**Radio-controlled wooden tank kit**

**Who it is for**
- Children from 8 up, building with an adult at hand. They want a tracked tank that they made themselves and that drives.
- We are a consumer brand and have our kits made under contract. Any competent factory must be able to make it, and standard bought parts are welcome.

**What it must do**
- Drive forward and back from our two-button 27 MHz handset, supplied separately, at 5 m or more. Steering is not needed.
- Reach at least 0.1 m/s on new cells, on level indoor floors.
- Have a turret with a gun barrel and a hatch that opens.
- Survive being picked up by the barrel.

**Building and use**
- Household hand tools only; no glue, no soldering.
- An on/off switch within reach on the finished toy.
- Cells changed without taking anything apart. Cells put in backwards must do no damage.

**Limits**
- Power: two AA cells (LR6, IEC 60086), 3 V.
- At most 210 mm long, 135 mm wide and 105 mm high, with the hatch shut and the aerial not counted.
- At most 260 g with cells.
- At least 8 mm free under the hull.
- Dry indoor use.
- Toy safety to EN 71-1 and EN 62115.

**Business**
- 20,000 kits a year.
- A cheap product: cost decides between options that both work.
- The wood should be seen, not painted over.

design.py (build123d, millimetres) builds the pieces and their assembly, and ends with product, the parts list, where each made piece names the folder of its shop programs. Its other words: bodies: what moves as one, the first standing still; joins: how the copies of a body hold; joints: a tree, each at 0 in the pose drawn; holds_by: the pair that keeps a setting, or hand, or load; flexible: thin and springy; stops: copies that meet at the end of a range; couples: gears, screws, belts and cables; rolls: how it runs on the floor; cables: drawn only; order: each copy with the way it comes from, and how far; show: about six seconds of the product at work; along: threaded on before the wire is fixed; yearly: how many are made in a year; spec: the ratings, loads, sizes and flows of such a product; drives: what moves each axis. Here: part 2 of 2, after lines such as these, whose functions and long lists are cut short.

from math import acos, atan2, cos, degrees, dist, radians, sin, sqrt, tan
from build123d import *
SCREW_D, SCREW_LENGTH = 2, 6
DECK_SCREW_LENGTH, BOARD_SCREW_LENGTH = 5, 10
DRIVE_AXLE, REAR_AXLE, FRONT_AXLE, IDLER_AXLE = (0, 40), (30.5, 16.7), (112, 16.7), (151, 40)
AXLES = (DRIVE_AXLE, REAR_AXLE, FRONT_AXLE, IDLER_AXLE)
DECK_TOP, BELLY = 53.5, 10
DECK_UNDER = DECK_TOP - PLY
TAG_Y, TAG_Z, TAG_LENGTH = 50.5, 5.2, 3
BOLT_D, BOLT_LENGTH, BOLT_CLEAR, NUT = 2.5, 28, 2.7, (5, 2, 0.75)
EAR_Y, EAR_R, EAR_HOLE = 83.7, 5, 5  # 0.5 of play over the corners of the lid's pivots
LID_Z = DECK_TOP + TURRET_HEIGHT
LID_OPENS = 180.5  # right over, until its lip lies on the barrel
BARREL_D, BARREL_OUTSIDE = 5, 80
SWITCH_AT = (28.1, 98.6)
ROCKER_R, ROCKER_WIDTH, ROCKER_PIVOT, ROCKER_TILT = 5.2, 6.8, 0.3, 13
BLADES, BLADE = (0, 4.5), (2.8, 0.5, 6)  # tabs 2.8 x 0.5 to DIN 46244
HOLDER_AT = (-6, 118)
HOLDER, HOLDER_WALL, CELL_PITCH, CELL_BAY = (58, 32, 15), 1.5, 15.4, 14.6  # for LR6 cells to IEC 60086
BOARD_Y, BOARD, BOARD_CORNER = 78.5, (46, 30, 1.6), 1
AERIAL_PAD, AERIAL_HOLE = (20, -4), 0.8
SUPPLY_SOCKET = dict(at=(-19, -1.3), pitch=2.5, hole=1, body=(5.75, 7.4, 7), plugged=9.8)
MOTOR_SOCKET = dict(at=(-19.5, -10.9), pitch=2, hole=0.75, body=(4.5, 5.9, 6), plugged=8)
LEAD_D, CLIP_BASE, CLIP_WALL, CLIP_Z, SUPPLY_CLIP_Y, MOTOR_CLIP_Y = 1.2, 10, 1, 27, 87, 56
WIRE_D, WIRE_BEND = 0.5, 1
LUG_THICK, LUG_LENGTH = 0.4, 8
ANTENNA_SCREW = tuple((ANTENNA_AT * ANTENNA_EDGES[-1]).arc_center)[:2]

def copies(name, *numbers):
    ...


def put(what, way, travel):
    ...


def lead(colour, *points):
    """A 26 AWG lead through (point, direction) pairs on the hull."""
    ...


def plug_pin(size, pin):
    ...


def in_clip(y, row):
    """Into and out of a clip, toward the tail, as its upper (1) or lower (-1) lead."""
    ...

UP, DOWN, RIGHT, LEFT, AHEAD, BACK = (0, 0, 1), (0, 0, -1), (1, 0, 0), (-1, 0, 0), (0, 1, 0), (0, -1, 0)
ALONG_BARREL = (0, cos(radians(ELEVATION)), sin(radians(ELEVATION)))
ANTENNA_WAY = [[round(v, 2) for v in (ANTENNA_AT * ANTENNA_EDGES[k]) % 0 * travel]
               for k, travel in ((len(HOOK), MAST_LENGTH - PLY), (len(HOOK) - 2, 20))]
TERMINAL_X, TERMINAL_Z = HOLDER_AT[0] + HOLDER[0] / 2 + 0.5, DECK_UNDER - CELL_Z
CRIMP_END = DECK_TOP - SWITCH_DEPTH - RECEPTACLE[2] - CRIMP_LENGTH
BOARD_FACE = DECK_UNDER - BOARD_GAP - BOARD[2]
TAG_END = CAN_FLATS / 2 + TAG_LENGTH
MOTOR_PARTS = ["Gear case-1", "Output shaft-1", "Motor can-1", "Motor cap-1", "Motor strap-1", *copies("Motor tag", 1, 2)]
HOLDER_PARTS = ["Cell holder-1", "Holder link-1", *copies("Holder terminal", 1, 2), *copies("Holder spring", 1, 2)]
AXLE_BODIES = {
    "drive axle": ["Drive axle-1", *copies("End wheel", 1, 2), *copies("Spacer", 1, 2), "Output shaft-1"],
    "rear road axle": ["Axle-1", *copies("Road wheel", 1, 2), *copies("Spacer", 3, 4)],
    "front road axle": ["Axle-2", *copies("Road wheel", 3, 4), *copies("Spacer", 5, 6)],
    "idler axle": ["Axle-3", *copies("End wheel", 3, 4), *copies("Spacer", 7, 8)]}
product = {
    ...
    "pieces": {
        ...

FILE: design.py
        "Cell": {"bought": "CELL AA", "grams": 23},
        "Supply socket": {"bought": "JST B2B-XH-A socket, 2 poles, 3 A", "material": "PA6", "finish": "white plastic", "grams": 0.25},
        "Supply plug": {"bought": "JST XHP-2 plug, 2 poles, 3 A", "material": "PA6", "finish": "white plastic", "grams": 0.2},
        "Motor socket": {"bought": "JST B2B-PH-K socket, 2 poles, 2 A", "material": "PA6", "finish": "white plastic", "grams": 0.15},
        "Motor plug": {"bought": "JST PHR-2 plug, 2 poles, 2 A", "material": "PA6", "finish": "white plastic", "grams": 0.1},
        "Lead clip": {"bought": "self-adhesive cable clip 10 x 10", "material": "PA6", "finish": "white plastic", "grams": 0.15},
        "Antenna lug": {"bought": "solder lug 2.2 mm", "material": "brass C260", "finish": "tin", "grams": 0.1},
        **{name: {"bought": f"TAPPING {SCREW_D}x{SCREW_LENGTH}"}
           for name in ("Hull screw", "Cheek screw", "Turret screw", "Turret foot screw", "Barrel screw")},
        **{name: {"bought": f"ISO7045 M{SCREW_D}x{DECK_SCREW_LENGTH}"} for name in ("Holder screw", "Antenna screw")},
        "Board screw": {"bought": f"ISO7045 M{SCREW_D}x{BOARD_SCREW_LENGTH}"},
        **{name: {"bought": f"ISO4032 M{SCREW_D}"} for name in ("Holder nut", "Antenna nut", "Board nut")},
        "Motor bolt": {"bought": f"ISO7045 M{BOLT_D}x{BOLT_LENGTH}"},
        "Motor nut": {"bought": f"ISO10511 M{BOLT_D}"},
    },
    "bodies": {"hull": ["Deck-1"], **AXLE_BODIES, "lid": ["Lid-1"], "rocker": ["Rocker-1"]},
    "joins": [
        *[[parts[0], wheel_copy, "press"] for parts in AXLE_BODIES.values() for wheel_copy in parts[1:3]],
        ["Drive axle-1", "Output shaft-1", "press"],
        ["Switch body-1", "Deck-1", "snap"],
        *[[f"Receptacle-{n}", f"Switch blade-{n}", "press"] for n in (1, 2)],
        *[[c, "Cell holder-1", "snap"] for c in copies("Cell", 1, 2)],
        *[[f"{name} socket-1", "Receiver-1", "solder"] for name in ("Supply", "Motor")],
        *[[f"{name} plug-1", f"{name} socket-1", "press"] for name in ("Supply", "Motor")],  # they click in and pull out by hand
        *[[c, "Hull side-1", "glue"] for c in copies("Lead clip", 1, 2)],  # by their own sticky pads
    ],
    "joints": [
        *[{"name": name, "type": "hinge", "on": "hull", "moves": name, "at": [0, *at], "axis": LEFT} for name, at in zip(AXLE_BODIES, AXLES)],
        {"name": "lid", "type": "hinge", "on": "hull", "moves": "lid", "at": [0, EAR_Y, LID_Z], "axis": LEFT, "range": [0, LID_OPENS]},
        {"name": "switch", "type": "hinge", "on": "hull", "moves": "rocker", "at": [*SWITCH_AT, DECK_TOP + ROCKER_PIVOT], "axis": LEFT,
         "range": [0, 2 * ROCKER_TILT], "holds_by": ["Rocker-1", "Switch body-1"]},
    ],
    "stops": [{"joint": "lid", "at": 0, "between": ["Lid-1", "Turret rear-1"]},
              {"joint": "lid", "at": LID_OPENS, "between": ["Lid-1", "Barrel-1"]}],
    # At 3 V the motor makes 90 rpm, and stalls at 0.75 A and 0.039 N m. Cells (0.3 ohm), fuse, bridge and wiring (0.15 each)
    # leave it 2.9 V running free and 0.63 A stalled: 86 rpm and 0.033 N m, or 0.026 on cells of 1.2 V. A level floor takes 0.008
    "drives": [{"joint": "drive axle", "by": ["Gear case-1", "Output shaft-1"], "rated": 0.015, "peak": 0.033, "speed": 515}],
    "couples": [{"follows": name, "drive": "drive axle", "between": [parts[n], f"End wheel-{n}"], "belt": f"Track-{n}"}
                for name, parts in list(AXLE_BODIES.items())[1:] for n in (1, 2)],
    # The road wheels roll on the tracks, and only these touch the floor
    "rolls": {"along": AHEAD, "wheels": [["rear road axle", "Road wheel-1"], ["front road axle", "Road wheel-3"]], "driven_by": "rear road axle"},
    # One rail: 3 V from two AA cells in series, 0.27 A running and 0.63 A stalled.
    # Red: holder plus to the rocker switch, which cuts everything, and on to J1.1; black: holder minus to J1.2.
    # On the receiver a 0.75 A resettable fuse feeds the detector, the RX-2B decoder and a bridge of AO3400A and AO3401A MOSFETs (4 A).
    # A diode trips the fuse if the cells are reversed.
    # A small controller between decoder and bridge switches the motor off for 10 s once it has drawn more than 0.4 A for 2 s.
    # Green and yellow: the bridge's outputs at J2 to the motor's tags. White: J3 to the antenna's lug.
    "cables": [
        lead("red", ((TERMINAL_X, HOLDER_AT[1] - CELL_PITCH / 2, TERMINAL_Z), RIGHT), ((SWITCH_AT[0] + 0.5, 111, 37), DOWN),
             ((SWITCH_AT[0], 111, 31), DOWN), ((SWITCH_AT[0], 107, 27), BACK), ((SWITCH_AT[0], SWITCH_AT[1] + BLADES[1], CRIMP_END), UP)),
        lead("red", ((SWITCH_AT[0], SWITCH_AT[1] + BLADES[0], CRIMP_END), DOWN), *in_clip(SUPPLY_CLIP_Y, 1),
             ((26, 78.5, 29), LEFT), (plug_pin(SUPPLY_SOCKET, 1), UP)),
        lead("black", ((TERMINAL_X, HOLDER_AT[1] + CELL_PITCH / 2, TERMINAL_Z), RIGHT), ((33, 116, 34), (0, -0.8, -0.6)),
             *in_clip(SUPPLY_CLIP_Y, -1), ((26, 76, 27.5), LEFT), (plug_pin(SUPPLY_SOCKET, 2), UP)),
        lead("green", (plug_pin(MOTOR_SOCKET, 1), DOWN), ((27, 68.5, 29.5), RIGHT), *in_clip(MOTOR_CLIP_Y, 1),
             ((26, 47, 37), (-0.7, 0, 0.7)), ((TAG_END, TAG_Y, DRIVE_AXLE[1] + TAG_Z), LEFT)),
        lead("yellow", (plug_pin(MOTOR_SOCKET, 2), DOWN), ((27, 66, 28), RIGHT), *in_clip(MOTOR_CLIP_Y, -1),
             ((26, 46, 29), LEFT), ((TAG_END, TAG_Y, DRIVE_AXLE[1] - TAG_Z), LEFT)),
        lead("white", ((ANTENNA_SCREW[0], ANTENNA_SCREW[1] + LUG_LENGTH, DECK_UNDER - WIRE_D - LUG_THICK), (0, 0.8, -0.6)),
             ((-26, 68.5, 40), (0.6, 0.7, -0.3)), ((-AERIAL_PAD[0], BOARD_Y + AERIAL_PAD[1], BOARD_FACE), UP)),
    ],
    # The builder solders nothing. Each lead comes fixed to a unit that goes on from below, and ends in a part that has its step:
    # the holder's in the supply plug and two receptacles, the motor's in the motor plug, the receiver's in the antenna's lug
    "order": [
        {"put": ["Deck-1"]},
        put(["Switch body-1", "Rocker-1", *copies("Switch blade", 1, 2)], UP, 25),
        {"group": "motor", "steps": [
            {"put": MOTOR_PARTS}, put("Drive axle-1", RIGHT, 80), put("Motor cheek-1", RIGHT, 15), put("Motor cheek-2", LEFT, 15),
            put(copies("Motor bolt", 1, 2), RIGHT, 35), put(copies("Motor nut", 1, 2), LEFT, 12)]},
        put("@motor", DOWN, 15), put(copies("Cheek screw", 1, 2), UP, 12),
        # The receiver comes before the turret, whose front wall leans over one of its screws
        {"group": "receiver", "steps": [{"put": ["Receiver-1"]}, put(["Supply socket-1", "Motor socket-1"], DOWN, 10)]},
        put(copies("Board screw", 1, 2), UP, 15), put(copies("Board spacer", 1, 2), DOWN, 10), put("@receiver", DOWN, 25),
        put(copies("Board nut", 1, 2), DOWN, 12),
        {"group": "turret", "steps": [
            {"put": ["Barrel support-1"]}, put("Barrel-1", LEFT, 10), put("Barrel screw-1", RIGHT, 12),
            put("Turret front-1", ALONG_BARREL, BARREL_OUTSIDE + 5), put("Turret side-1", RIGHT, 10), put("Turret rear-1", LEFT, 10),
            put(copies("Turret screw", 1, 2), RIGHT, 12), put("Lid-1", LEFT, 50), put("Turret side-2", LEFT, 10),
            put(copies("Turret screw", 3, 4), LEFT, 12)]},
        put("@turret", UP, 15), put(copies("Turret foot screw", 1, 2, 3), DOWN, 12),
        {"put": ["Antenna-1"], "path": ANTENNA_WAY}, put("Antenna lug-1", DOWN, 10), put("Antenna screw-1", UP, 12), put("Antenna nut-1", DOWN, 12),
        put(HOLDER_PARTS, DOWN, 20), put("Holder screw-1", DOWN, 25), put("Holder nut-1", UP, 12),
        put(copies("Receptacle", 1, 2), DOWN, 12), put(["Supply plug-1", "Motor plug-1"], DOWN, 12),
        put("Hull side-1", RIGHT, 25), put(copies("Lead clip", 1, 2), LEFT, 6), put(["Nose plate-1", "Tail plate-1", "Crosspiece-1"], LEFT, 2.5),
        put(copies("Hull screw", 1, 2, 3, 4, 5), RIGHT, 12), put("Hull side-2", LEFT, 25), put(copies("Hull screw", 6, 7, 8, 9, 10), LEFT, 12),
        put(copies("Axle", 1, 2, 3), RIGHT, 100),
        put(copies("Spacer", 1, 3, 5, 7), RIGHT, 22), put(copies("Spacer", 2, 4, 6, 8), LEFT, 22),
        put([*copies("End wheel", 1, 3), *copies("Road wheel", 1, 3)], RIGHT, 20),
        put([*copies("End wheel", 2, 4), *copies("Road wheel", 2, 4)], LEFT, 20),
        put("Track-1", RIGHT, 25), put("Track-2", LEFT, 25),  # each is stretched over its wheels one by one
        {"put": ["Cell-1"], "path": [[0, 0, -14], [0, -9, 0], [0, 0, -30]]}, put("Cell-2", DOWN, 45),
    ],
    "show": [{"move": {"switch": 2 * ROCKER_TILT}, "seconds": 0.5},
             {"move": {"drive axle": 720}, "seconds": 1.6, "steady": True},
             {"move": {"lid": 100}, "seconds": 1}, {"move": {"lid": 0}, "seconds": 0.8},
             {"move": {"drive axle": 0}, "seconds": 1.6, "steady": True},
             {"move": {"switch": 0}, "seconds": 0.5}],
    "spec": {"grams": 230, "volts": 3, "size": [195, 125, None]},
}
